A consumer brand that sells through toy and electronics shops wants a small folding camera drone, a quadcopter, made under contract. Its buyers are first-time pilots and families. They carry it in a bag, open it by hand and film themselves indoors or in a garden. It must hover hands-off where there is no satellite signal. The pilot must be able to turn the view from the horizon to straight down, also while the craft stands on a floor. The arms must stay put when open and when packed. Beginners hit things, so a damaged propeller must be replaceable at home. The battery must come out with one hand and charge from an ordinary USB-C lead. The handset is supplied separately.

It is an affordable product, and cost weighs heavily in every choice. The maker is a plastics moulder with a small electronics assembly line. Its moulds take at most two slides each, and final assembly is by hand with small screwdrivers and glue.

| Need | Target or limit |
|---|---|
| Yearly volume | 50,000 |
| Take-off mass | under 250 g (class C0) |
| Packed size, propellers included | within 150 x 125 x 70 mm |
| Flight on one charge | 0.24 h |
| Mean electrical draw in flight | 23 W |
| Full thrust at nominal battery voltage | at least twice the weight |
| Camera | 1080p, level to straight down, by remote control |
| Charging | USB-C, 5 V |
| Use | 0 to 40 °C, dry, light wind |

---

The flight time and the draw fix the energy first: 23 W for 0.24 h is 5.5 Wh. One lithium polymer pouch of 3.7 V and 1,500 mAh holds 5.55 Wh and weighs 31 g. Two smaller cells in series would halve the current, but they need balancing and a charger that steps 5 V up. I take the single cell and accept high currents.

I set the craft's mass at 198 g, so it weighs 1.94 N and each rotor hovers at 0.49 N. Twice the weight asks for 0.97 N a rotor. Without a limit, a freshly charged cell could give up to 1.4 N, and that is the load case for the arms.

**Rotors against the bag**

Large slow rotors save power. At 138 mm diameter the ideal hover power is 1.8 W a rotor; at 100 mm it is 2.4 W, which would empty the cell in about 11 minutes instead of 14. The front and rear discs on each side already pass within 11 mm of each other in plan, so much larger ones would overlap or need longer arms. The pivots are placed so that 81 mm arms fit along the flanks when folded.

If all four arms lay at one height, each folded front arm would run straight through the rear pivot. That pivot would have to move about 15 mm outward on each side, and with the same folds the packed width would go from 111 to about 141 mm, over the limit. So the arms lie on two levels: the front undersides at 34.7 mm above ground, the rear ones at 9 mm. The front arms fold back 120.5° and the rear ones forward 114°, one above the other. The price is that the front arms need long legs, while the rear ones need only 9 mm stubs.

Each blade hangs on its own shouldered screw, 4.1 mm from the rotor's axis. It folds for packing, is pulled straight by rotation and gives way in a collision. One hex-socket screw frees it for replacement.

Hover takes an estimated 4.2 mN m at 6,000 rpm. A small brushed motor would need gears for that, and its brushes wear. A 1403 outrunner of 3,500 rpm/V drives the rotor directly. It gives 2.7 mN m per ampere, so hover takes 1.6 A against a rating of 4 A. Full throttle on a full cell could take 4.6 A, inside its 30-second rating of 6 A; the main board's speed limit keeps it to 3.7 A. Two ball bearings carry the 2 mm shaft.

**Arms that do not droop or rattle**

Each arm is an ABS channel, 9.2 mm wide and 9.1 mm high, open below for its wires and closed by a screwed cover. At 20 mm from the pivot the bending moment is 1.4 N x 61 mm = 85 N mm, and the stress just over 2 MPa. Strength is no concern there; play at the pivot is.

The arm's eye turns on a 4.4 mm post moulded half in each shell. The halves meet inside the eye, so the pivot screw clamps post to post and leaves the eye free. Ribs above and below the eye carry the tilting load over about 10.4 mm, and lift puts roughly 10 N on the heel rib. With 0.05 mm of play between the ribs, the rotor can still move 0.05 / 10.4 x 81 = 0.4 mm. Usual moulding tolerances on two shells and an arm add up to more than that play, so an arm could bind or rattle. The ribs must start short, and their cavities be deepened until sample arms fit.

A friction hinge would loosen as it wears. I use an acetal part with two sprung leaves for each pair of arms, whose noses drop into notches in the eyes. An arm should leave its notch at about 0.1 N m, against a motor reaction of 0.012 N m at most. Edges of the shells' openings are the stops.

The front leg folds under its arm. A spring in the leg presses an acetal plunger on a cam under the motor with 22 to 30 N. At an estimated 0.15 N m and 33 mm to the foot, folding takes 4.5 N, while standing puts about 0.5 N on the foot.

**A camera that turns 14 mm above the floor**

The tilt axis is 14.3 mm above ground. If it ran through the centre of the head's round back, the lower edge of the face would sweep a radius of 13.5 mm and clear the floor by 0.8 mm. I move the axis 3 mm forward; the radius falls to 11.2 mm and the clearance is 3 mm.

A servo on the axis would put 13 mm beside a 25.4 mm head. Instead it stands behind the head and turns it through a wire link on two equal 4.6 mm cranks. It gives 20 mN m at its peak, and the trunnions' friction is about 2.5 mN m. That friction is deliberate: a small spring in one trunnion presses the head sideways, taking up end float and steadying the head within the link's play. There is no stabilised mount, so shake will show in the film. Adding one would cost motors and mass.

**Sixteen amperes through a pull-out pack**

The pack slides into a tunnel from the tail, on six rails. A sprung latch under it drops into the lower shell's floor, and the thumb that lifts the latch also pulls the pack. Charger, protection and USB-C socket sit in the pack, so it can charge out of the craft. A thermistor stops charging when the cell is too cold or hot.

At full throttle on a full cell the motors would take 4 x 4.6 = 18.4 A, and the electronics about 1 A more. The connector is rated for 20 A and the cell for 22.5 A, so the connector's margin would be thin. The main board therefore holds each rotor to 9,000 rpm and the 1.1 N it gives at 3.7 V: that draws about 16 A in all, and costs only a fresh cell's surplus thrust.

The main board lies flat over the tunnel with the four motor drives, gyro, barometer and radio. A separate video board sits below the tunnel. It takes the nose camera and a downward camera that measures drift over the floor. It burns 1.5 W, so its heat sink stands in an opening of the belly, which rules out rain.

Three 0.7 mm wires run inside each arm, round the pivot's hub and up to the main board. The front ones hang in a loop that pays out as the arm folds. The camera's round lead leaves through a hollow trunnion, where it only twists.

**What the moulds ask for**

At 50,000 a year, moulding suits nearly every plastic piece. Shells, arms, legs, yoke and pack are ABS, with at least 1° of draft on the outer walls of shells and arms; the shells are 1.5 mm thick. Blades are PA6, because they must bend and survive knocks. Detents and plungers are acetal because they slide, the lamp lens is polycarbonate and the camera's faceplate acrylic. The tunnel needs one slide, which forms its whole bore and pulls out at the tail. Blade screws and leg pins are cold headed, the screws' threads then get a dry locking coat, the link is bent wire, and the barometer's foam is die cut. Motors, servo, cameras and connectors are bought.

Assembly starts from the lower shell. The closed camera unit goes on from below, then the video board and belly cover. Arms, detents, tunnel and main board drop in from above, the motor wires are soldered, and lamp and lens are set in. The top shell closes with six screws from below. Blades and pack come last. There are 47 small screws besides the eight for the blades, which is a lot of hand labour; in return, the shells, arms and camera unit open for repair.

**Against the brief**

- Mass: met, 198 g, with room under the limit of 250 g for the larger cell and pack. Class C0 also caps level speed at 19 m/s and height at 120 m; neither is shown yet, and both limits must be set in the flight controller.
- Packed size: met, about 130 x 111 x 59 mm against 150 x 125 x 70 mm. The splayed rear blades set the width; the arms alone need 91 mm.
- Flight time: missed. 5.55 Wh / 23 W = 0.24 h, with no reserve left in the cell, and a craft flown flat falls. The main board therefore starts to land it at 15% charge, after 0.85 x 0.24 = 0.2 h, about 12 minutes. The whole 0.24 h takes 5.5 / 0.85 = 6.5 Wh, so the craft needs a larger cell, its size to be worked out from the measured draw, and a taller pack and tunnel to hold it; their mass will raise that draw.
- Mean draw: to be tested. Shaft power is 4 x 2.64 W; at an assumed 60% efficiency, plus 4 W of electronics, it comes to about 22 W at 198 g. Hover power grows as the mass to the power 1.5, so the larger cell and pack can add only about 10 g before the draw reaches 23 W.
- Thrust: to be tested. An estimated 4 x 1.1 N at 3.7 V is 2.3 times the weight, or 2.2 times with those 10 g added.
- Camera: met for resolution and the 90° range, with 3 mm over a level floor. Arms that sag under the craft's weight will take some of that: 0.4 mm by their play and about 0.2 mm by bending, which leaves over 2 mm.
- Hands-off hover: to be tested.
- Arms that stay put: to be tested, on the estimated detent torque.
- Propeller change: met; the blade screws need a 1.5 mm hex key. A screw that goes back in without locking compound lets a blade fly off, so the screws carry a dry locking coat and spare blades come with new ones, at some extra cost.
- USB-C: to be tested, on a full charge from an ordinary lead. The socket is soldered to the charging board and opens in the underside of the pack's cap.
- One-handed battery removal: to be tested, on the latch's feel and the connector's grip.
- 0 to 40 °C, dry, light wind: to be tested. Nothing is sealed.
- Volume: met in the choice of processes and within two slides a mould; the leg's pin holes and the pack's latch ask for the most, two at most. Hand assembly isn't shown: 55 screws a craft make 2.75 million a year, so its hours and workplaces must be worked out.
- Cost: not costed. Parts, moulds and labour must be priced before release, and the brand asked what the craft may cost.

The model below still has the 1,500 mAh cell and the pack and tunnel that fit it. I would not release it until the larger ones are settled.

design.py (build123d, millimetres) builds the pieces and their assembly, and ends with product, the parts list, where each made piece names the folder of its shop programs. Its other words: bodies: what moves as one, the first standing still; joins: how the copies of a body hold; joints: a tree, each at 0 in the pose drawn; after: joints that move first; stops: copies that meet at the end of a range; loops: pins that close a linkage; followers: pushed along until they touch; springs: their two ends; cables: drawn only; order: each copy with the way it comes from, and how far; show: about six seconds of the product at work; comes_out: pulls right out; bends: pressed aside as the other moves; limbs: a latch, tab or flap that bends as part of its piece; yearly: how many are made in a year; spec: the ratings, loads, sizes and flows of such a product; drives: what moves each axis; tools: tool points with their payload; balances: it walks, flies, swims or balances. Part 1 of 3:

FILE: design.py
"""Folding brushless camera quadcopter, 198 g. The nose points to -y, the craft's left side is +x."""

import functools
import math

from build123d import *


# ---- Mouldings and screws
WALL, RIB = 1.5, 1.15
DRAFT = 1  # outer walls
RIB_DRAFT = 0.6  # ribs, bosses and bores
PLAY, ARM_PLAY, SEAT_PLAY = 0.15, 0.25, 0.05  # round a cover; above and below an arm in its window; between its seats
BOARD_T, BOARD_HOLE = 1, 1.7
BIG, SMALL = 1.7, 1.4  # thread-forming screws
BIG_PILOT, BIG_HOLE, BIG_WELL, BIG_BOSS, WELL_BOSS = 1.35, 1.9, 3.6, 3.8, 6
SMALL_PILOT, SMALL_HOLE, SMALL_WELL, SMALL_BOSS = 1.1, 1.6, 3, 3.2

# ---- Hood: y, half width, height, drop of the crown, width of the edge's blend, height where the side ends
HOOD = [(-72, 23.8, 39.8, 0.4, 3.4, 37.3), (-50, 26.4, 46, 1.4, 5.9, 38.5), (-25, 29.4, 48.7, 2.2, 7, 39.5),
        (0, 18.3, 49.7, 1.2, 6.3, 42), (30, 18.3, 48.7, 1, 6.2, 41.5)]
HOOD_FROM, HOOD_TO, HOOD_SECTIONS = -70, 29, 34
PLAN_BLEND, CROWN_BLEND, SHOULDER_R = 3.5, 10, 14
HOOD_DRAFT = 2.5
SEAM_Z = 37  # where the shells meet from nose to waist
NOSE_Y, NOSE_R, BROW_RAKE, CHIN_RAKE = -68.6, 65, 2, 5
STEP = [(24.4, 50), (28.6, 39.5), (28.6, 36), (35, 36), (35, 50)]  # side view of the step behind the hood

# ---- Tail and fairings
TAIL_W, TAIL_TOP, TAIL_CROWN, TAIL_BLEND = 18.75, 47.1, 0.8, 6.4
SKIRT_Y, SKIRT_Z = 18.5, 16.75  # the seam drops here, to the top of the rear arms
TAIL_Y, TAIL_FOOT_Y, TAIL_KNEE_Z = 42.9, 47.6, 39
FAIRING = [(16.5, 17.8), (28.5, 26, 3), (27.3, TAIL_FOOT_Y + 3)]  # plan of one side
FLARE = [(30, 12), (30, 18), (19.6, 20.2, 11), (17.4, 39)]  # its hollow sweep, from the front
KEY_Y, KEY_D, KEY_SLOT, KEY_NECK, KEY_ROOT_Y = 31.4, 6.6, 0.7, 2.6, 39
KEY_DISH = (3.6, 0.5, 0.25)  # the ring moulded into the key, for the fingertip to find: diameter, width, depth
KEY_T, KEY_STEM, KEY_RELIEF = 1.05, 2, (4.5, 41.7)
ROOF_RIBS = [(-47, 42.8), (-35, 44), (13, 45)]  # y, lower edge

# ---- Lower shell
CHIN_Z, CHIN_DRAFT, CHIN_R = 30, 3, 1.5
KEEL_W, KEEL_Y, BILGE_Z, BELLY_Z, BILGE_ANGLE = 18.3, -34.6, 13, 9, 40
TRAY_Z = 5
CHIN_FACET = [(14.5, 33.2), (19, 29), (26, 29), (23.8, 34.6)]
FEET = [(-33.5, -26.5, 7.5), (-11.5, -7.5, 5.5)]  # from y, to y, sole
FOOT_X = (14.6, 17.7)
NOSE_SCREW, NOSE_SEAT = (21.9, -55), 33.2
TUNNEL_SCREWS, TUNNEL_SEAT = [(12.2, -15), (9.5, 38.5)], 10.7
YOKE_SCREW, YOKE_PEG, PEG_D, PEG_HOLE, EAR_T = (21.2, -45), (15, -40.5), 1.7, 1.9, 1.6
LEAD_HOLE = (-6.2, -1.5, -43.5, -37)  # camera and servo leads
HATCH, HATCH_SCREW, HATCH_SEAT, HATCH_TOP = (-8.4, 8.4, -29.4, -13), (5, -26.4), 10.2, 11.2
GUIDE_RIBS = (-49, -3)  # they locate the top shell
OPENING_Y = 43.3  # the floor ends ahead of the battery's cap

# ---- Nose strip and lamp
STRIP_W, STRIP_LOW, STRIP_SET, STRIP_BACK = 23.3, 34.5, 0.35, 2.8
DIAMOND, DIAMOND_H = 1.5, 0.35
LAMP_Y, LAMP_W, LAMP_H, LAMP_RIB, LAMP_RIB_X, LAMP_PADS = -60, 30, 8, 1.3, 13.8, [(-1.2, 2.2), (1.2, 2.2)]

# ---- Arms: pivot (x, y, underside), heading when open, fold
FRONT_PIVOT, FRONT_HEADING, FRONT_FOLD = (21.3, -28.4, 34.7), -30, 120.5
REAR_PIVOT, REAR_HEADING, REAR_FOLD = (22.5, 29.6, 9), 29.5, 114
ARM_L, ARM_OFFSET, ARM_W, ARM_H, ARM_WALL = 81, -6.3, 9.2, 9.1, 1.6
ROOT_H, EYE_R, HUB_D, POST_D, POST_PLAY = 7.5, 6.2, 6.6, 4.4, 0.2
POST_SPLIT, POST_SEAT = 3.6, -1.6  # the two halves of a pivot post meet; its screw bears
HEEL = 180 + math.degrees(math.atan2(ARM_OFFSET, ARM_L))  # the side of the eye that lies opposite the motor
LOWER_SEATS, UPPER_SEATS = (0, 60, -116), (0, 140, -140)  # ribs under and over an open arm's eye, in degrees from its heel
WINDOW_END = 16.8  # the shells' wall ends square behind a folded front arm
OUTER_BEND, INNER_BEND = 14, 16  # where the root's curves run into the beam
PANEL = [(21.5, -12), (21.5, -6.8, 2.5), (31, -1.2), (31, 9), (-9, 9), (-9, -12)]  # the root lies lower than the panel
CUP_R, CUP_BLEND = 9.1, 4
CUP_FLOOR, WIRE_SLOT = 2.2, (-7.4, -4.4, -1.7, 1.7)  # under the motor
MOTOR_CLOCK, SHAFT_ROOM = -60, (3.4, 0.6)  # a front motor is turned so that its screws clear the leg's cam
FRONT_GAP, REAR_GAP, WIRE_GAP_H = (108, 164), (119, 164), 3.3  # the leads leave the eye between these angles, short of the heel
NOTCH, NOTCH_FLOOR, NOTCH_ANGLE = 0.8, 1, 50  # for the detent: depth, width of the floor, slope of the flanks
COVER_FROM, COVER_TO, COVER_T = 23, 68.5, 1
COVER_PLUG, COVER_SCREWS, COVER_SEAT, COVER_BOSS_TOP = 1, (36, 62), 0.6, 1.7
ARM_RIBS, ARM_RIB_LOW = (27, 44.5, 53.5), 4.8
STUB, STUB_TIP = (7, 7.6), (5.6, 6)
LEG_T, LEG_W, LEG_R, LEG_TIP, LEG_TIP_H = 6.4, 7, 1.3, (5.4, 4.6), 6
LEG_X, LEG_STOP = 5.3, (1, 3.9, 1.5)  # the leg's middle, from the motor's axis; the tab under the cup that it stands against

# ---- Leg hinge: a sprung plunger in the leg rides on a cam of the arm
LEG_PIVOT, KNUCKLE_R, KNUCKLE_W, LEG_FOLD = (3, -1.8), 1.7, 7.2, 90.5
PIN_D, PIN_L, PIN_HEAD, PIN_KNURL, PIN_HOLE, CAM_BORE = 1.5, 7.1, (2.4, 0.5), 1.4, 1.48, 1.7  # the pin is fast in the leg and turns in the cam
CAM_W, CAM_LOW, CAM_BACK, CAM_FRONT, CAM_ANGLE = 3.9, 4.2, 3.3, 2.2, 40  # from the pin to its crest, inner face and outer face; slope of its flank
BORE_X, BORE_W, FORK_DEPTH = LEG_X - LEG_PIVOT[0], 4.2, 4.7
PLUNGER_W, PLUNGER_L, PLUNGER_R, PLUNGER_LIFT = 3.8, 5.5, 1, 1
LEG_SPRING = dict(wire=0.7, outer=3.5, active_coils=13, free_length=16.3, fitted_length=13.7)  # 22 N, and 30 N on the crest: the leg folds at 0.15 N m
SPRING_FLOOR = -CAM_BACK - PLUNGER_L - LEG_SPRING["fitted_length"]

# ---- Detent springs: 3.5 N in a notch, 9 N on the rim; an arm leaves its notch at 0.1 N m
LEAF_ROOT, LEAF_TIP, LEAF_L, LEAF_H, LEAF_Z, LEAF_GAP, LEAF_PRELOAD = 2.6, 1.5, 13, 3.6, 5.6, 0.3, 0.4
BAR_W, BAR_T, DETENT_SCREW_X = 5.6, 2.2, 9.6

# ---- Motor: outrunner 1403, 9 teeth and 12 magnets
BELL_D, BELL_LOW, BELL_TOP, BELL_WEB, BELL_SKIN = 17.6, 1.9, 9.8, 2.5, 0.5
BASE_T, BASE_PCD, TUBE_D, TUBE_H = 2, 10, 6.2, 6.8  # three M1.6 holes
STATOR_D, STATOR_Z, STACK, TEETH, POLES, AIR_GAP = 14, 3.15, 3, 9, 12, 0.2
END_TURN = 0.6  # a coil's height over the stack at its inner end: it stays clear of the bell's web and the blade screws' tips
SHAFT_D, BEARING_D, BEARING_W, BEARING_Z = 2, 5, 2.3, (1, 4.5)  # bearing 682
BLADE_PITCH, RUN_OUT = 8.2, 0.45  # the blade screws' holes, counterbored for the end of the thread

# ---- Blade: radius, leading edge (across, height), trailing edge (across, height), thickness
BLADE = [(1, 2.2, 4, -2.2, 2.8, 1.6), (5, 3.7, 5, -4.1, 2.5, 1.5), (10, 5.4, 6, -5.9, 1.7, 1.4), (17, 6.1, 6.6, -7.9, 1.1, 1.3),
         (27, 5.9, 6.3, -9.4, 1.1, 1.2), (38, 5.1, 5.6, -9.5, 1.8, 1.1), (48, 4, 5.3, -8.5, 2.8, 1), (56, 2.6, 5.2, -6.5, 3.8, 0.9),
         (61, 1.7, 5.2, -4.9, 4.3, 0.8), (65, 0.9, 5.2, -3.2, 4.7, 0.7)]
CAMBER, EDGE_T, BLADE_SPLAY = 0.05, 0.45, 13
BLADE_LEAD, BLADE_LAG = 121, 118  # a blade swings until it meets the other one's boss
BOSS_D, BOSS_H, BOSS_WAIST, BOSS_BORE, BOSS_WELL, BOSS_FLOOR = 6.6, 6.3, 3.4, 3.2, 5, 4.5
SHOULDER_D, SHOULDER_L, HEAD_D, HEAD_H, THREAD_D, THREAD_L, THREAD_PITCH, SOCKET = 3, 4.75, 4.4, 1.3, 2, 2.5, 0.4, (1.5, 1.2)  # blade screw M2, class 10.9, with a dry locking coat, tightened to 0.15 N m

# ---- Camera
TILT_Y, TILT_Z, TILT = -58.5, 14.3, 90
BARREL_Y = 3  # the head's round back and the cheeks' round ends are centred so far behind the tilt axis: the face swings clear of the ground
CHEEK_Y = TILT_Y + BARREL_Y
HEAD = (12.7, 9.2, 2.4, 0.25)  # half width, half height, corner, bulge
FACE, FACE_Y, TAPER_Y = (10.2, 8.1, 3.1, 0.9), -7.8, -1
HEAD_WALL, PLATE_T, PLATE_RIM = 1.1, 1, 0.5
LENS_X, LENS_D, MODULE_W, MODULE_L = -4.3, 6.6, 8, 5.4
LENS_RING = (7.8, 0.3)
TRUNNION_D, TRUNNION_BORE, TRUNNION_END, TRUNNION_PLAY, BUSH_D = 4.4, 2.4, 15.2, 0.1, 6.4
COLLAR_D, SPRING_SEAT = 6, 12.6  # a spring in the left trunnion presses the head's collar on the right bush, and 2.5 N mm of friction steady it
LUG_X, LUG_Z, LUG_W = 15, (-6.3, -4.1), 1.6  # it meets two ribs of the right cheek: level and straight down
HEAD_SCREWS, HEAD_SEAT = [(5.6, 3.4), (5.6, -3.4)], 6.7
CHEEK_IN, CHEEK_EDGE, CHEEK_OUT, CHEEK_R, CHEEK_END = 13.1, 17.3, 19.2, 8.6, -40
CHEEK_NOTCH, CHEEK_NOTCH_ANGLE = (3, 1.4), 38  # low in the front of each cheek; it runs out to the inner face
YOKE_W, YOKE_BACK, YOKE_TOP, YOKE_BROW, YOKE_WALL = 17, -34.7, 29.6, -50.2, 1.2
TIE, TIE_SEAT, TIE_CORE, TIE_SPIGOT = (-47.4, 26), 1.9, 5.5, (2.8, 0.7)  # a screw across the yoke holds its halves together
TILT_SPRING = dict(wire=0.3, outer=2.2, active_coils=10, free_length=7.1, fitted_length=round(CHEEK_OUT - YOKE_WALL - SPRING_SEAT, 1))  # 2 N
SERVO_Y, SERVO_Z, SERVO_W, SERVO_L, SERVO_X = -40.3, 16.1, 8.3, 16.2, (-3.3, 9.8)
CRANK, CRANK_ANGLE, LINK_D, LINK_EYE, LINK_X, LINK_END, LINK_R = 4.6, 35, 1, 1.05, 15, 10.6, 1.5
LINK_ROOM = 1.7  # a scallop in the left cheek's wall at each end of the link's swing

# ---- Battery and its tunnel
PACK_Z, PACK_W, PACK_H, PACK_R, PACK_FRONT, PACK_WALL, PACK_PLAY = 25.6, 29.1, 14.5, 2, -16.5, 0.95, 0.25
CAP_Y, CAP_END, CAP_W, CAP_LOW, CAP_TOP, CAP_WALL = 43.2, 51.5, 16.8, 6.9, 46.3, 1.2
CELL, CELL_Y = (25, 55, 10), 13.5  # pouch cell 102555
CHARGE_Y, CHARGE_W, CHARGE_Z, CHARGE_PINS = 48.3, 14.6, (8.5, 43), [(10.5, 40), (-10.5, 40), (-11.5, 12), (0, 15.6)]
USB_X, USB_W, USB_SIZE = 9.2, 9.4, (8.94, 3.2, 7.3)  # USB type C receptacle: its middle, the opening for it, and its width, height and length
CHARGE_LAMP, BOND_LINE = (-6.6, 12), 0.1
THERMISTOR, THERMISTOR_SIZE, THERMISTOR_PITCH = (-1.8, 21.5), (3, 1.6, 2), 1.6  # on the cell's end
TUNNEL_Y, TUNNEL_WALL, TUNNEL_DRAFT, TUNNEL_VENTS = (-18, CAP_Y), 1, 0.5, (-3, 12.5, 28)
RAIL_X, RAIL_W, RAIL_PLAY = 9, 1.6, 0.08  # six rails in the tunnel centre the pack and carry it

# ---- Battery latch: a hairpin under the pack. The thumb presses its pad up against a stop, and so has hold of the pack
LATCH_W, LATCH_Y, LATCH_T, LATCH_LIFT = 6.2, (24, 49.9), (2.1, 1.5), 6  # from the tongue's root to its end
LATCH_STOP, LATCH_ROOM, WEB_TOP = (47.9, 11), 0.5, 16.6
BARB_Y, BARB_LOW, BARB_PLAY, PAD_Y, PAD_PITCH = (37.5, 41.3), 5.25, 0.2, 44.3, 2

# ---- Boards and modules
MAIN_Z, MAIN_W, MAIN_Y, MAIN_SCREWS, MAIN_REST = 37.3, 15, (-20, 42.3), [(12, -14.5), (12, 22)], (12.6, 40.2)
BOARD_PEG = 1.6
FRONT_PADS, REAR_PADS, PAD_X = (-9.5, -5.8, -2.1), (27, 30.7, 34.4), 13.3
SOCKETS = {"Servo": (-6.9, 3), "Lamp": (-0.5, 2), "Video": (6.4, 4)}  # x, poles: JST SH, pitch 1
SOCKET_Y, SOCKET_L, SOCKET_H, SOCKET_DEPTH, PLUG_L, PLUG_GRIP = -19.3, 4.25, 2.9, 3, 5, 0.01
SWITCH_H, SWITCH_TRAVEL, KEY_GAP = 2.5, 0.25, 0.05  # the key is too soft to trip the switch if this gap closes
BAROMETER, FOAM_W, FOAM_T, FOAM_WINDOW = (0, 19.5), 7, 2, 3
CONTACT_X, CONTACT_Z, CONTACT_W, CONTACT_LEAD = 2, 40.2, 9, 0.5
VIDEO_Z, VIDEO_W, VIDEO_Y, VIDEO_NECK, VIDEO_SCREWS = 14.6, 14.2, (-24, 10.6), (8.6, -11), [(12.4, -7.5), (12.4, 7.5)]
VIDEO_SOCKETS = {"Video": (4.6, 4), "Camera": (-4.2, 5)}  # x, poles: JST SH, pitch 1
SHIELD_W, SHIELD_H, FLEX_SOCKET = 18, 1.8, (6, 2.5, 1.2)
SINK_W, SINK_H, SINK_BASE, SINK_FINS, FIN_T, SINK_PLAY = 20, 6, 1.5, 7, 1, 0.4
FLOW_Y, FLOW_W, FLOW_H, FLOW_LENS = -19.5, 8, 4, 4
AERIAL, AERIAL_L, TAB_X, TAB_Z = (-13.4, 9), 31, 6, 22
WIRE_D, WIRE_BEND, CAMERA_LEAD, LOOP_Z = 0.7, 2.2, 0.8, 24

ROTORS = {"front left": (-25, 37, 222), "front right": (49, -32, 143), "rear left": (43, -45, 140), "rear right": (-36, 49, 225)}

SIDES = (1, -1)
FRONT_VIEW = Plane((0, 0, 0), (1, 0, 0), (0, -1, 0))  # sketches in x and z; depth runs toward the nose
SIDE_VIEW = Plane.YZ


# ---- Sketches and drafted features
def lean(height, angle=DRAFT):
    return abs(height) * math.tan(math.radians(angle))


def polar(radius, angle):
    return radius * math.cos(math.radians(angle)), radius * math.sin(math.radians(angle))


def rect(x0, x1, y0, y1, r=0):
    return [(x0, y0, r), (x1, y0, r), (x1, y1, r), (x0, y1, r)]


def flip(corners, side):
    return [(side * c[0], *c[1:]) for c in corners]


def both(half):
    return [*half, *flip(half[::-1], -1)]


def pairs(*spots):
    return [(side * x, y) for x, y in spots for side in SIDES]


def outline(corners, grow=0, plane=Plane.XY):
    """A sketch through corners (x, y) or (x, y, radius), moved outward by grow."""
    if sum(a[0] * b[1] - a[1] * b[0] for a, b in zip(corners, corners[1:] + corners[:1])) < 0:
        corners = corners[::-1]
    points, arcs, ends = [Vector(*c[:2]) for c in corners], [], []
    for k, corner in enumerate(corners):
        a, b = (points[k] - points[k - 1]).normalized(), (points[(k + 1) % len(points)] - points[k]).normalized()
        turn = math.atan2(a.cross(b).Z, a.dot(b))
        tip = points[k] + Vector(a.Y + b.Y, -a.X - b.X) * (grow / (1 + a.dot(b)))
        radius = max(corner[2] + (grow if turn > 0 else -grow), 0.2) if corner[2:] and corner[2] else 0
        reach = radius * abs(math.tan(turn / 2))
        ends.append((tip - a * reach, tip + b * reach))
        arcs.append([Edge.make_tangent_arc(ends[k][0], a, ends[k][1])] if radius else [])
    edges = [e for k in range(len(points)) for e in (Edge.make_line(ends[k - 1][1], ends[k][0]), *arcs[k])]
    return plane * Face(Wire(edges))


class Prism(BasePartObject):
    """An outline drawn at z0 and extruded to z1, narrowing by its draft."""

    def __init__(self, corners, z0, z1, draft=RIB_DRAFT, grow=0, plane=Plane.XY, mode=Mode.ADD):
        ends = [outline(corners, g, plane.offset(z)).outer_wire() for g, z in ((grow, z0), (grow - lean(z1 - z0, draft), z1))]
        super().__init__(Solid.make_loft(ends, ruled=True), mode=mode)


class Peg(BasePartObject):
    """A round boss or core pin, of diameter d at z0, that narrows by its draft toward z1."""

    def __init__(self, d, z0, z1, draft=RIB_DRAFT, plane=Plane.XY, mode=Mode.ADD):
        foot, height = Plane(plane.offset(z0).origin, plane.x_dir, plane.z_dir * (1 if z1 > z0 else -1)), abs(z1 - z0)
        solid = Solid.make_cone(d / 2, d / 2 - lean(height, draft), height, foot) if draft else Solid.make_cylinder(d / 2, height, foot)
        super().__init__(solid, mode=mode)


def blended(column, y, reach):
    """A size of the hood at y: straight from row to row, with each kink rounded over reach."""
    rates = [(b[column] - a[column]) / (b[0] - a[0]) for a, b in zip(HOOD, HOOD[1:])]
    value = HOOD[0][column] + rates[0] * (y - HOOD[0][0])
    for row, before, after in zip(HOOD[1:], rates, rates[1:]):
        past = y - row[0]
        value += (after - before) * (past if past > reach else max(past + reach, 0) ** 2 / (4 * reach))
    return value


def hood_sizes(y):
    return [blended(1, y, PLAN_BLEND), *(blended(column, y, CROWN_BLEND) for column in range(2, 6))]


def arch(y, foot, base, width, top, crown, blend, spring, draft):
    """A cross section of the back: drafted sides up to spring, a blend at each edge, and a crown."""
    side = lambda z: width - (z - base) * lean(1, draft)
    x = side(top - crown) - blend
    z, fall = top - crown * (x / width) ** 2, 2 * crown * x / width**2
    knee, at = z - fall * blend, lambda u, v: Vector(u, y, v)
    halves = [[Edge.make_line(at(s * side(foot), foot), at(s * side(spring), spring)),
               Edge.make_bezier(at(s * side(spring), spring), at(s * side(knee), knee), at(s * x, z))] for s in SIDES]
    roof = Edge.make_bezier(at(x, z), at(0, 2 * top - z), at(-x, z))
    return Face(Wire([*halves[0], roof, *halves[1][::-1], Edge.make_line(at(-side(foot), foot), at(side(foot), foot))]))


def bow(inset, z0, z1, rake=0):
    """The round nose in plan, as a solid to trim by; it has its size at z0."""
    with BuildPart() as form:
        with Locations((0, NOSE_Y + NOSE_R)):
            Peg(2 * (NOSE_R - inset), z0, z1, rake)
    return form.part


def bow_y(x):
    return NOSE_Y + NOSE_R - math.sqrt(NOSE_R**2 - x**2)


# ---- Where the arms stand. An arm is drawn as the front left one, along +x from its pivot.
class Corner:
    def __init__(self, front, side):
        self.front, self.side = front, side
        self.name = ("front " if front else "rear ") + ("left" if side > 0 else "right")
        (x, y, z), heading, self.fold = (FRONT_PIVOT, FRONT_HEADING, FRONT_FOLD) if front else (REAR_PIVOT, REAR_HEADING, REAR_FOLD)
        self.hand = side if front else -side  # -1: the mirrored arm, which folds clockwise
        self.pivot, self.heading = (side * x, y, z), heading if side > 0 else 180 - heading
        self.place = Location(self.pivot, self.heading)
        self.clock = MOTOR_CLOCK if front else 0
        self.motor = self.place * Pos(ARM_L, self.hand * ARM_OFFSET, ROOT_H) * Rot(0, 0, self.hand * self.clock)
        self.hinge = self.place * Pos(ARM_L + LEG_PIVOT[0], self.hand * ARM_OFFSET, LEG_PIVOT[1])
        self.detent = Pos(0, y, z + LEAF_Z)
        self.detent_boss = Pos(side * DETENT_SCREW_X, y - LEAF_L - BAR_W / 2, z + LEAF_Z - BAR_T / 2)

    def at(self, u, v, z=0, fold=0):
        return tuple((self.place * Rot(0, 0, self.hand * fold) * Pos(u, self.hand * v, z)).position)

    def seats(self, angles):
        return [self.place * Rot(0, 0, self.hand * (HEEL + angle)) for angle in angles]

    def window(self):
        """The opening in the shells that the arm sweeps; its edges are the arm's two stops."""
        outer, inner = ARM_OFFSET - ARM_W / 2, ARM_OFFSET + ARM_W / 2
        hollow = lambda u: inner + INNER_R - math.sqrt(INNER_R**2 - (INNER_BEND - u) ** 2)
        folded = [(24, inner), (WINDOW_END, inner), (WINDOW_END, inner + 2), (12, inner + 2)] if self.front else [(10.5, hollow(10.5)), (6.5, hollow(6.5))]
        spots = [self.at(8, outer), self.at(24, outer), self.at(30, 0, fold=self.fold / 2), *(self.at(u, v, fold=self.fold) for u, v in folded)]
        return [spot[:2] for spot in spots]


OUTER_R = (OUTER_BEND**2 + (ARM_W / 2 - ARM_OFFSET) ** 2 - EYE_R**2) / (2 * (ARM_W / 2 - ARM_OFFSET - EYE_R))
INNER_R = (INNER_BEND**2 + (ARM_OFFSET + ARM_W / 2) ** 2 - EYE_R**2) / (2 * (EYE_R - ARM_OFFSET - ARM_W / 2))
CORNERS = [Corner(front, side) for front in (True, False) for side in SIDES]
MAIN_TOP = MAIN_Z + BOARD_T
SEAT_RIB = rect(WELL_BOSS / 2 - 0.5, EYE_R - 0.3, -RIB / 2, RIB / 2)


# ---- Top shell
@functools.cache
def hood(wall=0.0):
    """The smooth shield from the nose to the step; with a wall, the room under it."""
    sections = []
    for k in range(HOOD_SECTIONS):
        y = HOOD_FROM + (HOOD_TO - HOOD_FROM) * k / (HOOD_SECTIONS - 1)
        (width, top, crown, blend, spring), ahead, behind = hood_sizes(y), hood_sizes(y - 0.5), hood_sizes(y + 0.5)
        side, roof = (wall * math.hypot(1, b - a) for a, b in zip(ahead[:2], behind[:2]))
        sections.append(arch(y, SEAM_Z - 2 * wall, SEAM_Z, width - side, top - roof, crown, blend - 0.6 * wall, spring - 0.6 * wall, HOOD_DRAFT))
    with BuildPart() as form:
        loft(sections)
        Prism(STEP, -35, 35, 0, 1.5 * wall, SIDE_VIEW, Mode.SUBTRACT) if not wall else Prism(rect(-35, 35, STEP[0][0] - wall, 35), 30, 55, -2, mode=Mode.SUBTRACT)
    return form.part


def tail_side(wall=0.0):
    """The tail's skirt from the side: raked behind, and leaning a little at its front seam."""
    low, rake = SKIRT_Z - wall, (TAIL_FOOT_Y - TAIL_Y - 0.3) / (TAIL_KNEE_Z - SKIRT_Z)
    return [(SKIRT_Y + lean(SEAM_Z - low), low), (TAIL_FOOT_Y - wall + rake * wall, low), (TAIL_Y + 0.3 - wall, TAIL_KNEE_Z),
            (TAIL_Y - wall, TAIL_TOP + 1), (SKIRT_Y - lean(TAIL_TOP + 1 - SEAM_Z), TAIL_TOP + 1)]


def tail_arch(y, wall=0.0):
    spring = TAIL_TOP - TAIL_CROWN - TAIL_BLEND + 0.4 - 0.6 * wall
    return arch(y, SKIRT_Z - 2, SKIRT_Z, TAIL_W - wall, TAIL_TOP - wall, TAIL_CROWN, TAIL_BLEND - 0.6 * wall, spring, DRAFT)


@functools.cache
def upper_form(wall=0.0):
    """Hood, tail and fairings as one solid; with a wall, the room in them, open at nose, tail and underside."""
    with BuildPart() as fairings:
        Prism(both(FAIRING), SKIRT_Z - 2, TAIL_KNEE_Z, DRAFT, lean(2) - wall)
        Prism(both(FLARE), 0, -60, 0, -wall, FRONT_VIEW, Mode.INTERSECT)
        if not wall:
            extrude(tail_arch(SKIRT_Y - 2), amount=40, dir=(0, 1, 0))
        Prism(tail_side(wall), -35, 35, 0, 0, SIDE_VIEW, Mode.INTERSECT)
    with BuildPart() as form:
        add(hood(wall))
        if wall:
            extrude(tail_arch(SKIRT_Y - 0.6, wall), amount=40, dir=(0, 1, 0))
        else:
            add(bow(0, SEAM_Z - 1, 55, BROW_RAKE), mode=Mode.INTERSECT)
        add(fairings.part)
    return form.part


def key_slot():
    with BuildSketch(Plane.XY.offset(TAIL_TOP - 3)) as slot:
        with Locations((0, KEY_Y)):
            Circle(KEY_D / 2 + KEY_SLOT)
            Rectangle(KEY_NECK + 2 * KEY_SLOT, KEY_ROOT_Y - KEY_Y, align=(Align.CENTER, Align.MIN))
            Circle(KEY_D / 2, mode=Mode.SUBTRACT)
            Rectangle(KEY_NECK, KEY_ROOT_Y, align=(Align.CENTER, Align.MIN), mode=Mode.SUBTRACT)
    return slot.sketch


def key_dish():
    d, width, _ = KEY_DISH
    with BuildSketch(Plane.XY.offset(TAIL_TOP)) as dish:
        with Locations((0, KEY_Y)):
            Circle(d / 2)
            Circle(d / 2 - width, mode=Mode.SUBTRACT)
            Rectangle(3.4 * width, d, align=(Align.CENTER, Align.MIN), mode=Mode.SUBTRACT)
            Rectangle(width, d / 2, align=(Align.CENTER, Align.MIN))
    return dish.sketch


def key_relief():
    """The key's neck and the skin round its root are thinned from below, and share the bending."""
    return rect(-KEY_RELIEF[0], KEY_RELIEF[0], KEY_Y + KEY_D / 2, KEY_RELIEF[1])


def make_top_shell():
    with BuildPart() as fittings:  # all that hangs from the roof
        for c in CORNERS:
            with Locations(c.pivot):
                Peg(WELL_BOSS + 0.4, ROOT_H + SEAT_PLAY, 18, -DRAFT)
            with Locations(*c.seats(UPPER_SEATS)):  # thrust presses the eye up against the two outer ribs
                Prism(SEAT_RIB, ROOT_H + SEAT_PLAY, 50 - c.pivot[2], -RIB_DRAFT)
        with Locations(*pairs(NOSE_SCREW)):
            Peg(BIG_BOSS, SEAM_Z, 46, -RIB_DRAFT)
        for side in SIDES:
            Prism(flip(rect(NOSE_SCREW[0], 28, NOSE_SCREW[1] - RIB / 2, NOSE_SCREW[1] + RIB / 2), side), SEAM_Z + 0.3, 46, -RIB_DRAFT)
        Prism(rect(-RIB / 2, RIB / 2, LAMP_Y - 2.5, LAMP_Y + 1.5), CHIN_Z + WALL + LAMP_H + 0.1, 46, -RIB_DRAFT)
        for y, z in ROOF_RIBS:
            Prism(rect(-30, 30, y - RIB / 2, y + RIB / 2), z, 50, -RIB_DRAFT)
        with Locations((0, KEY_Y)):
            Peg(KEY_STEM, MAIN_TOP + SWITCH_H + KEY_GAP, 50, -RIB_DRAFT)
        add(upper_form(WALL / 2), mode=Mode.INTERSECT)
    with BuildPart() as shell:
        add(upper_form())
        add(upper_form(WALL), mode=Mode.SUBTRACT)
        for c in CORNERS[:2]:
            Prism(c.window(), SEAM_Z - 1, c.pivot[2] + ROOT_H + ARM_PLAY, DRAFT, mode=Mode.SUBTRACT)
        extrude(key_slot(), amount=5, mode=Mode.SUBTRACT)
        extrude(key_dish(), amount=-KEY_DISH[2], mode=Mode.SUBTRACT)
        Prism(key_relief(), TAIL_TOP - 3, TAIL_TOP - KEY_T, DRAFT, mode=Mode.SUBTRACT)
        add(fittings.part)
        with Locations(*(c.pivot for c in CORNERS)):  # upper halves of the pivot posts
            Peg(POST_D, ROOT_H + SEAT_PLAY, POST_SPLIT)
            Peg(BIG_PILOT, POST_SPLIT, POST_SEAT + 10.6, mode=Mode.SUBTRACT)
        with Locations(*pairs(NOSE_SCREW)):
            Peg(BIG_BOSS, SEAM_Z, NOSE_SEAT + WALL)
            Peg(BIG_PILOT, NOSE_SEAT + WALL, NOSE_SEAT + 6.6, mode=Mode.SUBTRACT)
    return shell.part


# ---- Lower shell
def chin_plan():
    (y0, w0), (y1, w1), (y2, w2) = (HOOD[k][:2] for k in (0, 2, 3))
    return both([(w0, y0), (w1, y1, SHOULDER_R), (w2 + (w2 - w1) / 5, y2 + (y2 - y1) / 5)])


def tray_plan():
    return both([FAIRING[0], FAIRING[1], (FAIRING[2][0], TAIL_FOOT_Y)])


@functools.cache
def lower_form(wall=0.0):
    """Chin, keel and the tray under the rear arms as one solid; with a wall, the room in them."""
    rim, keel = SEAM_Z + wall, rect(-KEEL_W, KEEL_W, KEEL_Y, SKIRT_Y + 8)
    bilge = BILGE_Z + wall * math.tan(math.radians(BILGE_ANGLE / 2))
    with BuildPart() as form:
        Prism(chin_plan(), rim, CHIN_Z + wall, CHIN_DRAFT, lean(wall, CHIN_DRAFT) - wall)
        add(bow(wall - lean(wall + 1, CHIN_RAKE), rim + 1, CHIN_Z - 1, CHIN_RAKE), mode=Mode.INTERSECT)
        fillet(form.faces().sort_by(Axis.Z)[0].edges(), CHIN_R - 0.8 * wall)
        Prism(keel, rim, bilge, DRAFT, lean(wall) - wall)
        Prism(keel, bilge, BELLY_Z + wall, BILGE_ANGLE, -wall - lean(SEAM_Z - bilge))
        Prism(tray_plan(), SKIRT_Z + wall, TRAY_Z + wall, DRAFT, lean(wall) - wall)
    return form.part


def strip_window(grow=0.0):
    """The nose strip's lower outline, from the front."""
    half = [(STRIP_W, SEAM_Z + 7), (STRIP_W, SEAM_Z - 0.7, 0.8), (STRIP_W - 5, STRIP_LOW + 0.3, 12)]
    return [*half, (0, STRIP_LOW - 0.1, 300), *flip(half[::-1], -1)]


def skirt_cut():
    """The lower shell gives way to the top shell's skirt here, seen from the side."""
    return [(SKIRT_Y - 0.1 + lean(SEAM_Z - SKIRT_Z), SKIRT_Z), (60, SKIRT_Z), (60, SEAM_Z + 5), (SKIRT_Y - 0.1 - lean(5), SEAM_Z + 5)]


def tail_opening():
    return rect(-CAP_W - 0.3, CAP_W + 0.3, OPENING_Y, TAIL_FOOT_Y + 8)


def lamp_guide():
    """A channel round each end of the lamp board, in plan."""
    end, front, back = LAMP_W / 2 + PLAY, LAMP_Y - BOARD_T - 0.1, LAMP_Y + 0.1
    return [(LAMP_RIB_X, front - RIB), (end + RIB, front - RIB), (end + RIB, back + RIB), (LAMP_RIB_X, back + RIB),
            (LAMP_RIB_X, back), (end, back), (end, front), (LAMP_RIB_X, front)]


def make_lower_shell():
    chin, belly, tray = CHIN_Z + WALL, BELLY_Z + WALL, TRAY_Z + WALL
    with BuildPart() as fittings:  # all that stands on the floors
        for c in CORNERS:
            with Locations(c.pivot):
                Peg(WELL_BOSS, 0, -8, -RIB_DRAFT)
            with Locations(*c.seats(LOWER_SEATS)):  # the rim of the eye rides on these ribs; thrust presses its heel on the first
                Prism(SEAT_RIB, 0, TRAY_Z - c.pivot[2], -RIB_DRAFT)
            floor = (CHIN_Z if c.front else BELLY_Z) + WALL / 4
            with Locations(c.detent_boss):
                Peg(SMALL_BOSS + 0.4, 0, floor - c.detent_boss.position.Z, -RIB_DRAFT)
        with Locations(*pairs(NOSE_SCREW)):
            Peg(WELL_BOSS, NOSE_SEAT + WALL, CHIN_Z, -RIB_DRAFT)
        with Locations(*pairs(YOKE_SCREW)):
            Peg(BIG_BOSS, CHIN_Z + 5, CHIN_Z, -RIB_DRAFT)
        with Locations(*pairs(*TUNNEL_SCREWS)):
            Peg(WELL_BOSS, TUNNEL_SEAT + WALL, TRAY_Z, -RIB_DRAFT)
        with Locations(*pairs(*VIDEO_SCREWS)):
            Peg(SMALL_BOSS, VIDEO_Z, BELLY_Z, -RIB_DRAFT)
        for side in SIDES:
            x = side * LAMP_RIB_X
            Prism(rect(x - LAMP_RIB / 2, x + LAMP_RIB / 2, bow_y(x) + STRIP_BACK + 0.35, LAMP_Y - BOARD_T - 0.1), CHIN_Z, SEAM_Z - 1.5)
            Prism(rect(x - LAMP_RIB / 2, x + LAMP_RIB / 2, LAMP_Y + 0.1, LAMP_Y + 3), CHIN_Z, SEAM_Z - 1.5)
            Prism(flip(lamp_guide(), side), CHIN_Z, SEAM_Z - 1.5)
        for side in SIDES:
            for y in GUIDE_RIBS:
                Prism(flip(rect(blended(1, y, PLAN_BLEND) - WALL - 1.3, 30, y - RIB / 2, y + RIB / 2), side), SEAM_Z - 0.3, BELLY_Z, -RIB_DRAFT)
        add(lower_form(WALL / 2) + Solid.make_box(40, 40, 10, Plane((-20, -60, SEAM_Z))), mode=Mode.INTERSECT)
    with BuildPart() as shell:
        add(lower_form())
        for side in SIDES:
            for y0, y1, sole in FEET:
                Prism(flip(rect(*FOOT_X, y0, y1, 0.8), side), BILGE_Z + 0.3, sole, 2)
        add(lower_form(WALL), mode=Mode.SUBTRACT)
        Prism(skirt_cut(), -35, 35, 0, 0, SIDE_VIEW, Mode.SUBTRACT)
        Prism(tail_opening(), TRAY_Z, SKIRT_Z + 1, -DRAFT, mode=Mode.SUBTRACT)
        for c in CORNERS:
            Prism(c.window(), c.pivot[2] - ARM_PLAY, c.pivot[2] + ROOT_H + 1, -DRAFT, mode=Mode.SUBTRACT)
        Prism(strip_window(), -NOSE_Y + 2, -bow_y(STRIP_W) - STRIP_BACK - 0.3, 0, 0, FRONT_VIEW, Mode.SUBTRACT)
        add(chin_facets(), mode=Mode.SUBTRACT)
        Prism(rect(*HATCH, 2), BELLY_Z - 1, belly, DRAFT, mode=Mode.SUBTRACT)
        Prism(rect(*LEAD_HOLE, 1.5), CHIN_Z - 1, chin + 1, 0, mode=Mode.SUBTRACT)
        add(fittings.part)
        with Locations(*pairs(HATCH_SCREW)):  # bridges for the belly cover's screws
            edge = HATCH[2] - HATCH_SCREW[1]
            Prism(rect(-1.8, 1.8, edge - 1.6, 1.8, 1), belly, HATCH_TOP + 3.4)
            Prism(rect(-2, 2, edge + 0.1, 2), belly, HATCH_TOP, DRAFT, mode=Mode.SUBTRACT)
            Peg(SMALL_PILOT, HATCH_TOP, HATCH_TOP + 3.4, 0, mode=Mode.SUBTRACT)
        Prism(rect(-4, 4, HATCH[3] - 1, HATCH[3] + 1.5), belly, belly + RIB)  # a ledge for its rear edge
        Prism(square(SINK_W + 2 * SINK_PLAY, 0.8), BELLY_Z, belly, -DRAFT, mode=Mode.SUBTRACT)  # the video module's heat sink stands out in the open air
        for side in SIDES:
            for y in GUIDE_RIBS:
                x = blended(1, y, PLAN_BLEND) - WALL
                Prism(flip(rect(x - 1.3, x - 0.15, y - RIB / 2, y + RIB / 2), side), SEAM_Z - 0.3, SEAM_Z + 1.2, 2)
        with Locations(*(c.pivot for c in CORNERS)):  # lower halves of the pivot posts
            Peg(POST_D, 0, POST_SPLIT)
            Peg(BIG_WELL, POST_SEAT, -6, -RIB_DRAFT, mode=Mode.SUBTRACT)
            Peg(BIG_HOLE, POST_SEAT, POST_SPLIT, -RIB_DRAFT, mode=Mode.SUBTRACT)
        for spots, seat in ((pairs(NOSE_SCREW), NOSE_SEAT), (pairs(*TUNNEL_SCREWS), TUNNEL_SEAT)):
            with Locations(*spots):
                Peg(BIG_WELL, seat, seat - 6, -RIB_DRAFT, mode=Mode.SUBTRACT)
                Peg(BIG_HOLE, seat, seat + WALL, 0, mode=Mode.SUBTRACT)
        with Locations(*pairs(YOKE_SCREW)):
            Peg(BIG_PILOT, CHIN_Z, CHIN_Z + 5, -RIB_DRAFT, mode=Mode.SUBTRACT)
        with Locations(*pairs(YOKE_PEG)):
            Peg(PEG_D, CHIN_Z, CHIN_Z - 1.5, 3)
        with Locations(*(c.detent_boss for c in CORNERS)):
            Peg(SMALL_PILOT, 0, BAR_T - 5.5, 0, mode=Mode.SUBTRACT)
        with Locations(*pairs(*VIDEO_SCREWS)):
            Peg(SMALL_PILOT, VIDEO_Z, VIDEO_Z - 3.5, 0, mode=Mode.SUBTRACT)
        barb = LATCH_W / 2 + LATCH_ROOM  # the battery's latch drops into this window
        Prism(rect(-barb, barb, BARB_Y[0] - LATCH_ROOM, BARB_Y[1] + BARB_PLAY, 0.4), TRAY_Z, tray, 0, mode=Mode.SUBTRACT)
    return shell.part


def chin_facets():
    with BuildPart() as facets:
        for side in SIDES:
            Prism(flip(CHIN_FACET, side), 58, 72, 0, 0, FRONT_VIEW)
        add(bow(0.35, SEAM_Z, CHIN_Z - 2, CHIN_RAKE), mode=Mode.SUBTRACT)
    return facets.part


def make_nose_strip():
    """The head lamp's lens, with a face of small diamonds."""
    with BuildPart() as strip:
        Prism(strip_window(), -bow_y(STRIP_W) - STRIP_BACK - 1, -NOSE_Y + 1, DRAFT, -0.05, FRONT_VIEW)
        add(bow(STRIP_SET, CHIN_Z, 50), mode=Mode.INTERSECT)
        with BuildPart(mode=Mode.PRIVATE) as flange:  # it stands in a groove of the lower shell
            Prism(rect(-16, 16, CHIN_Z + WALL + 0.8, SEAM_Z - 1, 1), 60, 70, DRAFT, 0, FRONT_VIEW)
            add(bow(STRIP_BACK - 1, CHIN_Z, 50), mode=Mode.INTERSECT)
        add(flange.part)
        add(bow(STRIP_BACK, CHIN_Z, 50), mode=Mode.SUBTRACT)
        add(hood(WALL + 0.1) + Solid.make_box(60, 12, 6, Plane((-30, -71, SEAM_Z - 6.5))), mode=Mode.INTERSECT)
        add(diamonds())
    return strip.part


def diamonds():
    studs, half = [], DIAMOND / 2
    for column in range(-29, 30):
        x = column * half
        width, top, crown, blend, _ = hood_sizes(bow_y(x) + STRIP_SET)
        high = top - crown * (x / width) ** 2 - WALL - 0.2 - 0.2 * max(abs(x) - width + blend + 1, 0) ** 2
        low = STRIP_LOW + 0.1 + 0.35 * (x / 18) ** 2 + 0.33 * max(abs(x) - 17.5, 0)
        for row in range(column % 2, 10, 2):
            z = STRIP_LOW + 0.2 + row * half
            if low + half - 0.2 < z < high - half + 0.2:
                foot = [Vector(x + u, bow_y(x + u) + STRIP_SET + 0.05, z + v) for u, v in (polar(half - 0.05, 90 * k) for k in range(4))]
                apex, root = (Vector(x, bow_y(x) + STRIP_SET + depth, z) for depth in (-DIAMOND_H, 0.5))
                studs.append(Solid(Shell([Face(Wire.make_polygon([a, b, tip])) for a, b in zip(foot, foot[1:] + foot[:1]) for tip in (apex, root)])).fix())
    return studs


def make_belly_cover():
    top = BELLY_Z + WALL
    with BuildPart() as cover:
        Prism(rect(*HATCH, 2), BELLY_Z, top, DRAFT, -PLAY)
        with Locations((0, FLOW_Y)):
            Peg(FLOW_LENS + 1, top, BELLY_Z, -20, mode=Mode.SUBTRACT)
        with Locations(*pairs(HATCH_SCREW)):
            Peg(SMALL_WELL + 2.2, top, HATCH_TOP, 10)
            Peg(SMALL_WELL, HATCH_SEAT, BELLY_Z, -DRAFT, mode=Mode.SUBTRACT)
            Peg(SMALL_HOLE, HATCH_SEAT, HATCH_TOP, 0, mode=Mode.SUBTRACT)
    return cover.part


# ---- Arms
def arm_plan(z, grow=0.0):
    """Eye, curved root, beam and motor cup in plan."""
    half, cup = ARM_W / 2, Vector(ARM_L, ARM_OFFSET)
    outer, inner = Vector(OUTER_BEND, ARM_OFFSET - half + OUTER_R), Vector(INNER_BEND, ARM_OFFSET + half + INNER_R)
    eye, along = [-outer.normalized() * (EYE_R + grow), inner.normalized() * (EYE_R + grow)], Vector(1, 0)
    neck, edges = math.sqrt((CUP_R + CUP_BLEND) ** 2 - (half + CUP_BLEND) ** 2), []
    rim = {s: cup + Vector(-neck, s * (half + CUP_BLEND)).normalized() * (CUP_R + grow) for s in SIDES}
    for s, bend, start in ((-1, OUTER_BEND, eye[0]), (1, INNER_BEND, eye[1])):
        a, b = Vector(bend, ARM_OFFSET + s * (half + grow)), Vector(ARM_L - neck, ARM_OFFSET + s * (half + grow))
        edges += [Edge.make_tangent_arc(a, -along, start), Edge.make_line(a, b), Edge.make_tangent_arc(b, along, rim[s])]
    edges += [Edge.make_three_point_arc(rim[1], cup + along * (CUP_R + grow), rim[-1]), Edge.make_three_point_arc(eye[0], -along * (EYE_R + grow), eye[1])]
    return Pos(0, 0, z) * Face(Wire(edges))


def wire_gap(front):
    """The end that the leads lie round when the arm folds is rounded."""
    first, last = FRONT_GAP if front else REAR_GAP
    return [polar(4.2, first), (*polar(EYE_R - 0.45, first), 0.8), polar(EYE_R + 1, first - 18), polar(EYE_R + 2.5, last - 20), polar(EYE_R + 2, last), polar(4.2, last)]


def notch(height):
    """Half the width of a detent's notch, so far above its floor."""
    return NOTCH_FLOOR / 2 + height / math.tan(math.radians(NOTCH_ANGLE))


def motor_seat():
    """The cup's floor is thicker under the motor's screws."""
    with BuildPart() as seat:
        Peg(2 * CUP_R - ARM_WALL, ROOT_H - WALL, ROOT_H - CUP_FLOOR)
        Prism(rect(WIRE_SLOT[1] + 0.1, CUP_R, -CUP_R, CUP_R), ROOT_H - WALL, ROOT_H - CUP_FLOOR, mode=Mode.INTERSECT)
    return seat.part

@functools.cache
def arm(front):
    """A channel that is open below, with the hollow eye at its root and the motor's cup at its tip."""
    ceiling, heading, fold = ROOT_H - WALL, FRONT_HEADING if front else -REAR_HEADING, FRONT_FOLD if front else REAR_FOLD
    with BuildPart() as part:
        loft([arm_plan(0), arm_plan(ARM_H, -lean(ARM_H))], ruled=True)
        Prism(PANEL, ROOT_H, ARM_H + 0.2, -25, mode=Mode.SUBTRACT)
        loft([arm_plan(0, -ARM_WALL), arm_plan(ceiling, -ARM_WALL - lean(ceiling))], ruled=True, mode=Mode.SUBTRACT)
        Prism(rect(33, ARM_L - CUP_R - 1.5, ARM_OFFSET - 2.7, ARM_OFFSET + 2.7, 1), ceiling, ARM_H - WALL, DRAFT, mode=Mode.SUBTRACT)
        for x in ARM_RIBS:
            Prism(rect(x - RIB / 2, x + RIB / 2, ARM_OFFSET - 3.5, ARM_OFFSET + 3.5), ceiling + (ARM_H - ROOT_H) * (x > 33), ARM_RIB_LOW)
        Peg(HUB_D, ceiling, 0)
        Peg(POST_D + POST_PLAY, POST_SPLIT, 0, -RIB_DRAFT, mode=Mode.SUBTRACT)
        Peg(POST_D + POST_PLAY, POST_SPLIT, ROOT_H, -RIB_DRAFT, mode=Mode.SUBTRACT)
        Peg(POST_D + POST_PLAY + 0.7, 0, 0.35, 45, mode=Mode.SUBTRACT)
        Peg(POST_D + POST_PLAY + 0.7, ROOT_H, ROOT_H - 0.35, 45, mode=Mode.SUBTRACT)
        Prism(wire_gap(front), 0, WIRE_GAP_H, DRAFT, mode=Mode.SUBTRACT)
        half = [(EYE_R - NOTCH + height, notch(height)) for height in (0, 1.2)]
        for angle in (180 - heading, 180 - heading - fold):  # the detent's notches: open and folded
            with Locations(Rot(0, 0, angle)):
                Prism([*half, *((x, -y) for x, y in half[::-1])], WIRE_GAP_H, ROOT_H, -RIB_DRAFT, mode=Mode.SUBTRACT)
        with Locations(*((x, ARM_OFFSET) for x in COVER_SCREWS)):
            Peg(SMALL_BOSS, ARM_H - WALL, COVER_BOSS_TOP)
            Peg(SMALL_PILOT, COVER_BOSS_TOP, COVER_SEAT + 4.6, 0, mode=Mode.SUBTRACT)
        cup = Pos(ARM_L, ARM_OFFSET)
        motor = cup * Rot(0, 0, MOTOR_CLOCK if front else 0)
        with Locations(motor):
            Prism(rect(*WIRE_SLOT, 0.8), ceiling, ROOT_H, 0, mode=Mode.SUBTRACT)
            add(motor_seat())
        with Locations(cup):
            Peg(2 * (CUP_R - ARM_WALL), ROOT_H, ARM_H, -DRAFT, mode=Mode.SUBTRACT)
            add(leg_cam() if front else stub())
            if front:
                Prism(cam_core(), ROOT_H, 0.5, DRAFT, mode=Mode.SUBTRACT)
                Prism(rect(LEG_X + LEG_T / 2 - LEG_STOP[0], LEG_X + LEG_T / 2, -LEG_STOP[1] / 2, LEG_STOP[1] / 2), 0, -LEG_STOP[2])
            else:
                with Locations((BASE_PCD / 2, 0)):
                    Peg(BIG_WELL - 0.1, ROOT_H - CUP_FLOOR, -REAR_PIVOT[2], -0.5, mode=Mode.SUBTRACT)
            Peg(SHAFT_ROOM[0], ROOT_H, ROOT_H - SHAFT_ROOM[1], DRAFT, mode=Mode.SUBTRACT)
        with Locations(motor), PolarLocations(BASE_PCD / 2, 3):
            Peg(1.8, ROOT_H - CUP_FLOOR, ROOT_H, 0, mode=Mode.SUBTRACT)
    return part.part


def cam_core():
    """The cam's stem is cored out from the motor's side."""
    return rect(LEG_PIVOT[0] - CAM_BACK + 1.2, LEG_PIVOT[0] + CAM_FRONT - 1.2, 1.1 - CAM_W / 2, CAM_W / 2 - 1.1, 0.5)


def leg_cam():
    """Drawn about the leg's pin. The plunger bears on its flank with the leg down, and on its inner face with the leg folded."""
    top, slope = ROOT_H - WALL - LEG_PIVOT[1], math.tan(math.radians(CAM_ANGLE))
    nose = Vector(BORE_X - PLUNGER_W / 2 + PLUNGER_R, -CAM_BACK - PLUNGER_R) + Vector(polar(PLUNGER_R, 90 + CAM_ANGLE))
    spare = lean(top, RIB_DRAFT)
    profile = [(-CAM_BACK - spare, top), (lean(CAM_LOW, RIB_DRAFT) - CAM_BACK, -CAM_LOW, 2.5), (nose.X - (nose.Y + CAM_LOW) / slope, -CAM_LOW, 1.2),
               (CAM_FRONT, nose.Y + (CAM_FRONT - nose.X) * slope, 0.8), (CAM_FRONT + spare, top)]
    with BuildPart() as cam:
        with Locations((LEG_PIVOT[0], 0, LEG_PIVOT[1])):
            Prism(profile, -CAM_W, CAM_W, 0, 0, FRONT_VIEW)
            Prism(rect(-2 * CAM_BACK, 2 * CAM_BACK, -CAM_W / 2, CAM_W / 2), top, -CAM_LOW - 1, grow=spare, mode=Mode.INTERSECT)
            Peg(CAM_BORE, -CAM_W, CAM_W, 0, FRONT_VIEW, Mode.SUBTRACT)
    return cam.part


def stub():
    """The rear foot; the motor's outer screw goes in through it."""
    with BuildPart() as foot:
        rows = [(ROOT_H - WALL, STUB[0] + 0.25, STUB[1] + 0.25), (0, *STUB), (-4.5, STUB[0] - 0.4, STUB[1] - 0.5), (-REAR_PIVOT[2], *STUB_TIP)]
        loft([outline(rect(BASE_PCD / 2 - t / 2, BASE_PCD / 2 + t / 2, -w / 2, w / 2, 0.36 * t), 0, Plane.XY.offset(z)) for z, t, w in rows], ruled=True)
    return foot.part


def mirrored(shape, plane=Plane.XZ):
    with BuildPart() as part:
        add(shape)
        mirror(about=plane, mode=Mode.REPLACE)
    return part.part


def make_front_left_arm():
    return arm(True)


def make_front_right_arm():
    return mirrored(arm(True))


def make_rear_left_arm():
    return mirrored(arm(False))


def make_rear_right_arm():
    return arm(False)


def make_arm_cover_a():
    """Closes the wire channel of the front left and the rear right arm."""
    with BuildPart() as cover:
        loft([arm_plan(0, -ARM_WALL - PLAY), arm_plan(COVER_PLUG, -ARM_WALL - PLAY - lean(COVER_PLUG, 5))], ruled=True)
        Prism([(EYE_R - 2, -15), (COVER_TO + 2, -15), (COVER_TO + 2, 5), (EYE_R + 4, 5)], -1, 2, 0, mode=Mode.INTERSECT)
        Prism(rect(COVER_FROM, COVER_TO, ARM_OFFSET - ARM_W / 2, ARM_OFFSET + ARM_W / 2), 0, -COVER_T, 3)
        with Locations(*((x, ARM_OFFSET) for x in COVER_SCREWS)):
            Peg(SMALL_WELL + 2, COVER_PLUG, COVER_BOSS_TOP, 10)
            Peg(SMALL_WELL, COVER_SEAT, -COVER_T, -DRAFT, mode=Mode.SUBTRACT)
            Peg(SMALL_HOLE, COVER_SEAT, COVER_BOSS_TOP, 0, mode=Mode.SUBTRACT)
    return cover.part


def make_arm_cover_b():
    return mirrored(make_arm_cover_a())


def leg_pin_profile():
    """Radius and height round the leg's pin, whose head bears at z = 0."""
    r, head = PIN_D / 2, PIN_HEAD[0] / 2
    return [(0, -PIN_L), (r - 0.3, -PIN_L), (r, 0.6 - PIN_L), (r, 0), (head, 0), (head, PIN_HEAD[1] - 0.2), (head - 0.2, PIN_HEAD[1]), (0, PIN_HEAD[1])]


def make_leg_pin():
    with BuildPart() as pin:
        revolve(outline(leg_pin_profile(), 0, FRONT_VIEW), Axis.Z)
    return pin.part


def leg_bore(inward=0.0, outward=0.0):
    return rect(BORE_X - BORE_W / 2 - inward, BORE_X + BORE_W / 2 + outward, -BORE_W / 2, BORE_W / 2)


def make_leg():
    """Drawn about its hinge. Its fork straddles the arm's cam, and its bore guides the plunger and seats the spring."""
    top, sole = -LEG_PIVOT[1], -FRONT_PIVOT[2] - LEG_PIVOT[1]
    shank = sole + LEG_TIP_H
    above, below = 2 * lean(top, RIB_DRAFT), 2 * lean(shank, RIB_DRAFT)
    rows = [(top, LEG_T - above, LEG_W - above), (0, LEG_T, LEG_W), (shank, LEG_T - below, LEG_W - below),
            (sole + LEG_TIP_H / 2, LEG_T - below - 0.15, LEG_W - below - 0.6), (sole, *LEG_TIP)]
    with BuildPart() as leg:
        loft([outline(rect(BORE_X - t / 2, BORE_X + t / 2, -w / 2, w / 2, LEG_R), 0, Plane.XY.offset(z)) for z, t, w in rows], ruled=True)
        Peg(2 * KNUCKLE_R, -KNUCKLE_W / 2, KNUCKLE_W / 2, 0, FRONT_VIEW)
        Prism(leg_bore(), top, SPRING_FLOOR, mode=Mode.SUBTRACT)
        Prism(leg_bore(inward=3), top, -FORK_DEPTH, mode=Mode.SUBTRACT)
        Prism(leg_bore(outward=3), top, top - LEG_STOP[2], mode=Mode.SUBTRACT)
        with Locations((BORE_X, 0)):
            Peg(LEG_SPRING["outer"] - 2 * LEG_SPRING["wire"], SPRING_FLOOR, sole + 2.5, mode=Mode.SUBTRACT)
        Peg(PIN_HOLE, -LEG_W, LEG_W, 0, FRONT_VIEW, Mode.SUBTRACT)
    return leg.part


def make_leg_plunger():
    """Drawn from its top. It goes in either way round, and its spigot centres the spring."""
    half = PLUNGER_W / 2
    with BuildPart() as plunger:
        Prism(both([(half, -PLUNGER_L, 0.3), (half, 0, PLUNGER_R)]), -half, half, 0, 0, FRONT_VIEW)
        Peg(LEG_SPRING["outer"] - 2 * LEG_SPRING["wire"] - 0.1, -PLUNGER_L, -PLUNGER_L - 2, 8)
    return plunger.part


def coil_spring(wire, outer, fitted_length, **_):
    with BuildPart() as spring:
        Peg(outer, 0, fitted_length, 0)
        Peg(outer - 2 * wire, 0, fitted_length, 0, mode=Mode.SUBTRACT)
    return spring.part


def make_leg_spring():
    return coil_spring(**LEG_SPRING)


def detent(pivot_x):
    """Two tapered leaves on one bar, whose noses wedge into the notches of a pair of arms. It centres itself between them before its screws are tightened."""
    face, back, short = pivot_x - EYE_R - LEAF_GAP, -LEAF_L - BAR_W, 0.05
    reach = LEAF_GAP + NOTCH + LEAF_PRELOAD
    root, tip, foot, crown = face - 0.6, face + reach - short, notch(reach), notch(short)
    leaf = [(root, back), (root, -LEAF_L), (face, -foot), (tip, -crown, 0.4), (tip, crown, 0.4), (face, foot), (face - LEAF_TIP, foot), (face - LEAF_TIP, -foot),
            (root - LEAF_ROOT, -LEAF_L), (root - LEAF_ROOT, back)]
    with BuildPart() as spring:
        for side in SIDES:
            Prism(flip(leaf, side), 0, LEAF_H / 2)
        Prism(both([(root - LEAF_ROOT / 2, back), (root - LEAF_ROOT / 2, 1.8 - LEAF_L), (root - LEAF_ROOT - 0.4, -LEAF_L, 1)]), 0, BAR_T / 2)
        mirror(about=Plane.XY)
        with Locations(*pairs((DETENT_SCREW_X, back + BAR_W / 2))):
            Peg(SMALL_HOLE + 0.1, -LEAF_H, LEAF_H, 0, mode=Mode.SUBTRACT)
    return spring.part


def make_front_detent():
    return detent(FRONT_PIVOT[0])


def make_rear_detent():
    return detent(REAR_PIVOT[0])


# ---- Rotors
def blade_curves(row, hand):
    """Control points of a section's upper and lower side, from the leading edge to the trailing edge."""
    x, lead_y, lead_z, trail_y, trail_z, thick = row
    lead, trail = Vector(x, hand * lead_y, lead_z), Vector(x, hand * trail_y, trail_z)
    rise, swell = CAMBER * (lead_y - trail_y) * 4 / 3, (thick - EDGE_T) * 2 / 3
    stations = ((0, 0, 0), (0.2, rise, 1.35 * swell), (0.6, rise, 0.65 * swell), (1, 0, 0))
    return [[lead + (trail - lead) * t + Vector(0, 0, up + side * (EDGE_T / 2 + out)) for t, up, out in stations] for side in SIDES]


@functools.cache
def blade(hand):
    sections = []
    for row in BLADE:
        upper, lower = blade_curves(row, hand)
        sections.append(Face(Wire([Edge.make_bezier(*upper), Edge.make_line(upper[-1], lower[-1]), Edge.make_bezier(*lower[::-1]), Edge.make_line(lower[0], upper[0])])))
    with BuildPart() as part:
        loft(sections)
        Peg(BOSS_D, BOSS_WAIST, 0, 4)
        Peg(BOSS_D, BOSS_WAIST, BOSS_H)
        Peg(BOSS_WELL, BOSS_FLOOR, BOSS_H + 1, -DRAFT, mode=Mode.SUBTRACT)
        Peg(BOSS_BORE, BOSS_FLOOR, 0, -0.5, mode=Mode.SUBTRACT)
    return part.part


def make_blade_ccw():
    return blade(1)


def make_blade_cw():
    return blade(-1)


def blade_screw_profile(shank):
    """Radius and height round the blade screw, whose shoulder seats on the bell at z = 0."""
    top = SHOULDER_L + HEAD_H
    return [(0, -THREAD_L), (shank / 2 - 0.2, -THREAD_L), (shank / 2, 0.2 - THREAD_L), (shank / 2, -0.3), (THREAD_D / 2 + 0.04, 0), (SHOULDER_D / 2, 0),
            (SHOULDER_D / 2, SHOULDER_L), (HEAD_D / 2, SHOULDER_L), (HEAD_D / 2, top - 0.3), (HEAD_D / 2 - 0.3, top), (0, top)]


def make_blade_screw():
    with BuildPart() as screw:
        revolve(outline(blade_screw_profile(THREAD_D), 0, FRONT_VIEW), Axis.Z)
        with BuildSketch(Plane.XY.offset(SHOULDER_L + HEAD_H)):
            RegularPolygon(SOCKET[0] / 2, 6, major_radius=False)
        extrude(amount=-SOCKET[1], mode=Mode.SUBTRACT)
    return screw.part


def make_motor_base():
    with BuildPart() as base:
        with BuildSketch():
            Circle(TUBE_D / 2 + 0.4)
            with PolarLocations(BASE_PCD / 2 - 1, 3):
                SlotCenterToCenter(2, 3.6)
            with PolarLocations(BASE_PCD / 2, 3):
                Circle(0.8, mode=Mode.SUBTRACT)
        extrude(amount=BASE_T)
        Peg(TUBE_D, BASE_T, TUBE_H, 0)
        Peg(BEARING_D - 1, 0, TUBE_H, 0, mode=Mode.SUBTRACT)
        Peg(BEARING_D, 0, BEARING_Z[0] + BEARING_W, 0, mode=Mode.SUBTRACT)
        Peg(BEARING_D, BEARING_Z[1], TUBE_H, 0, mode=Mode.SUBTRACT)
    return base.part
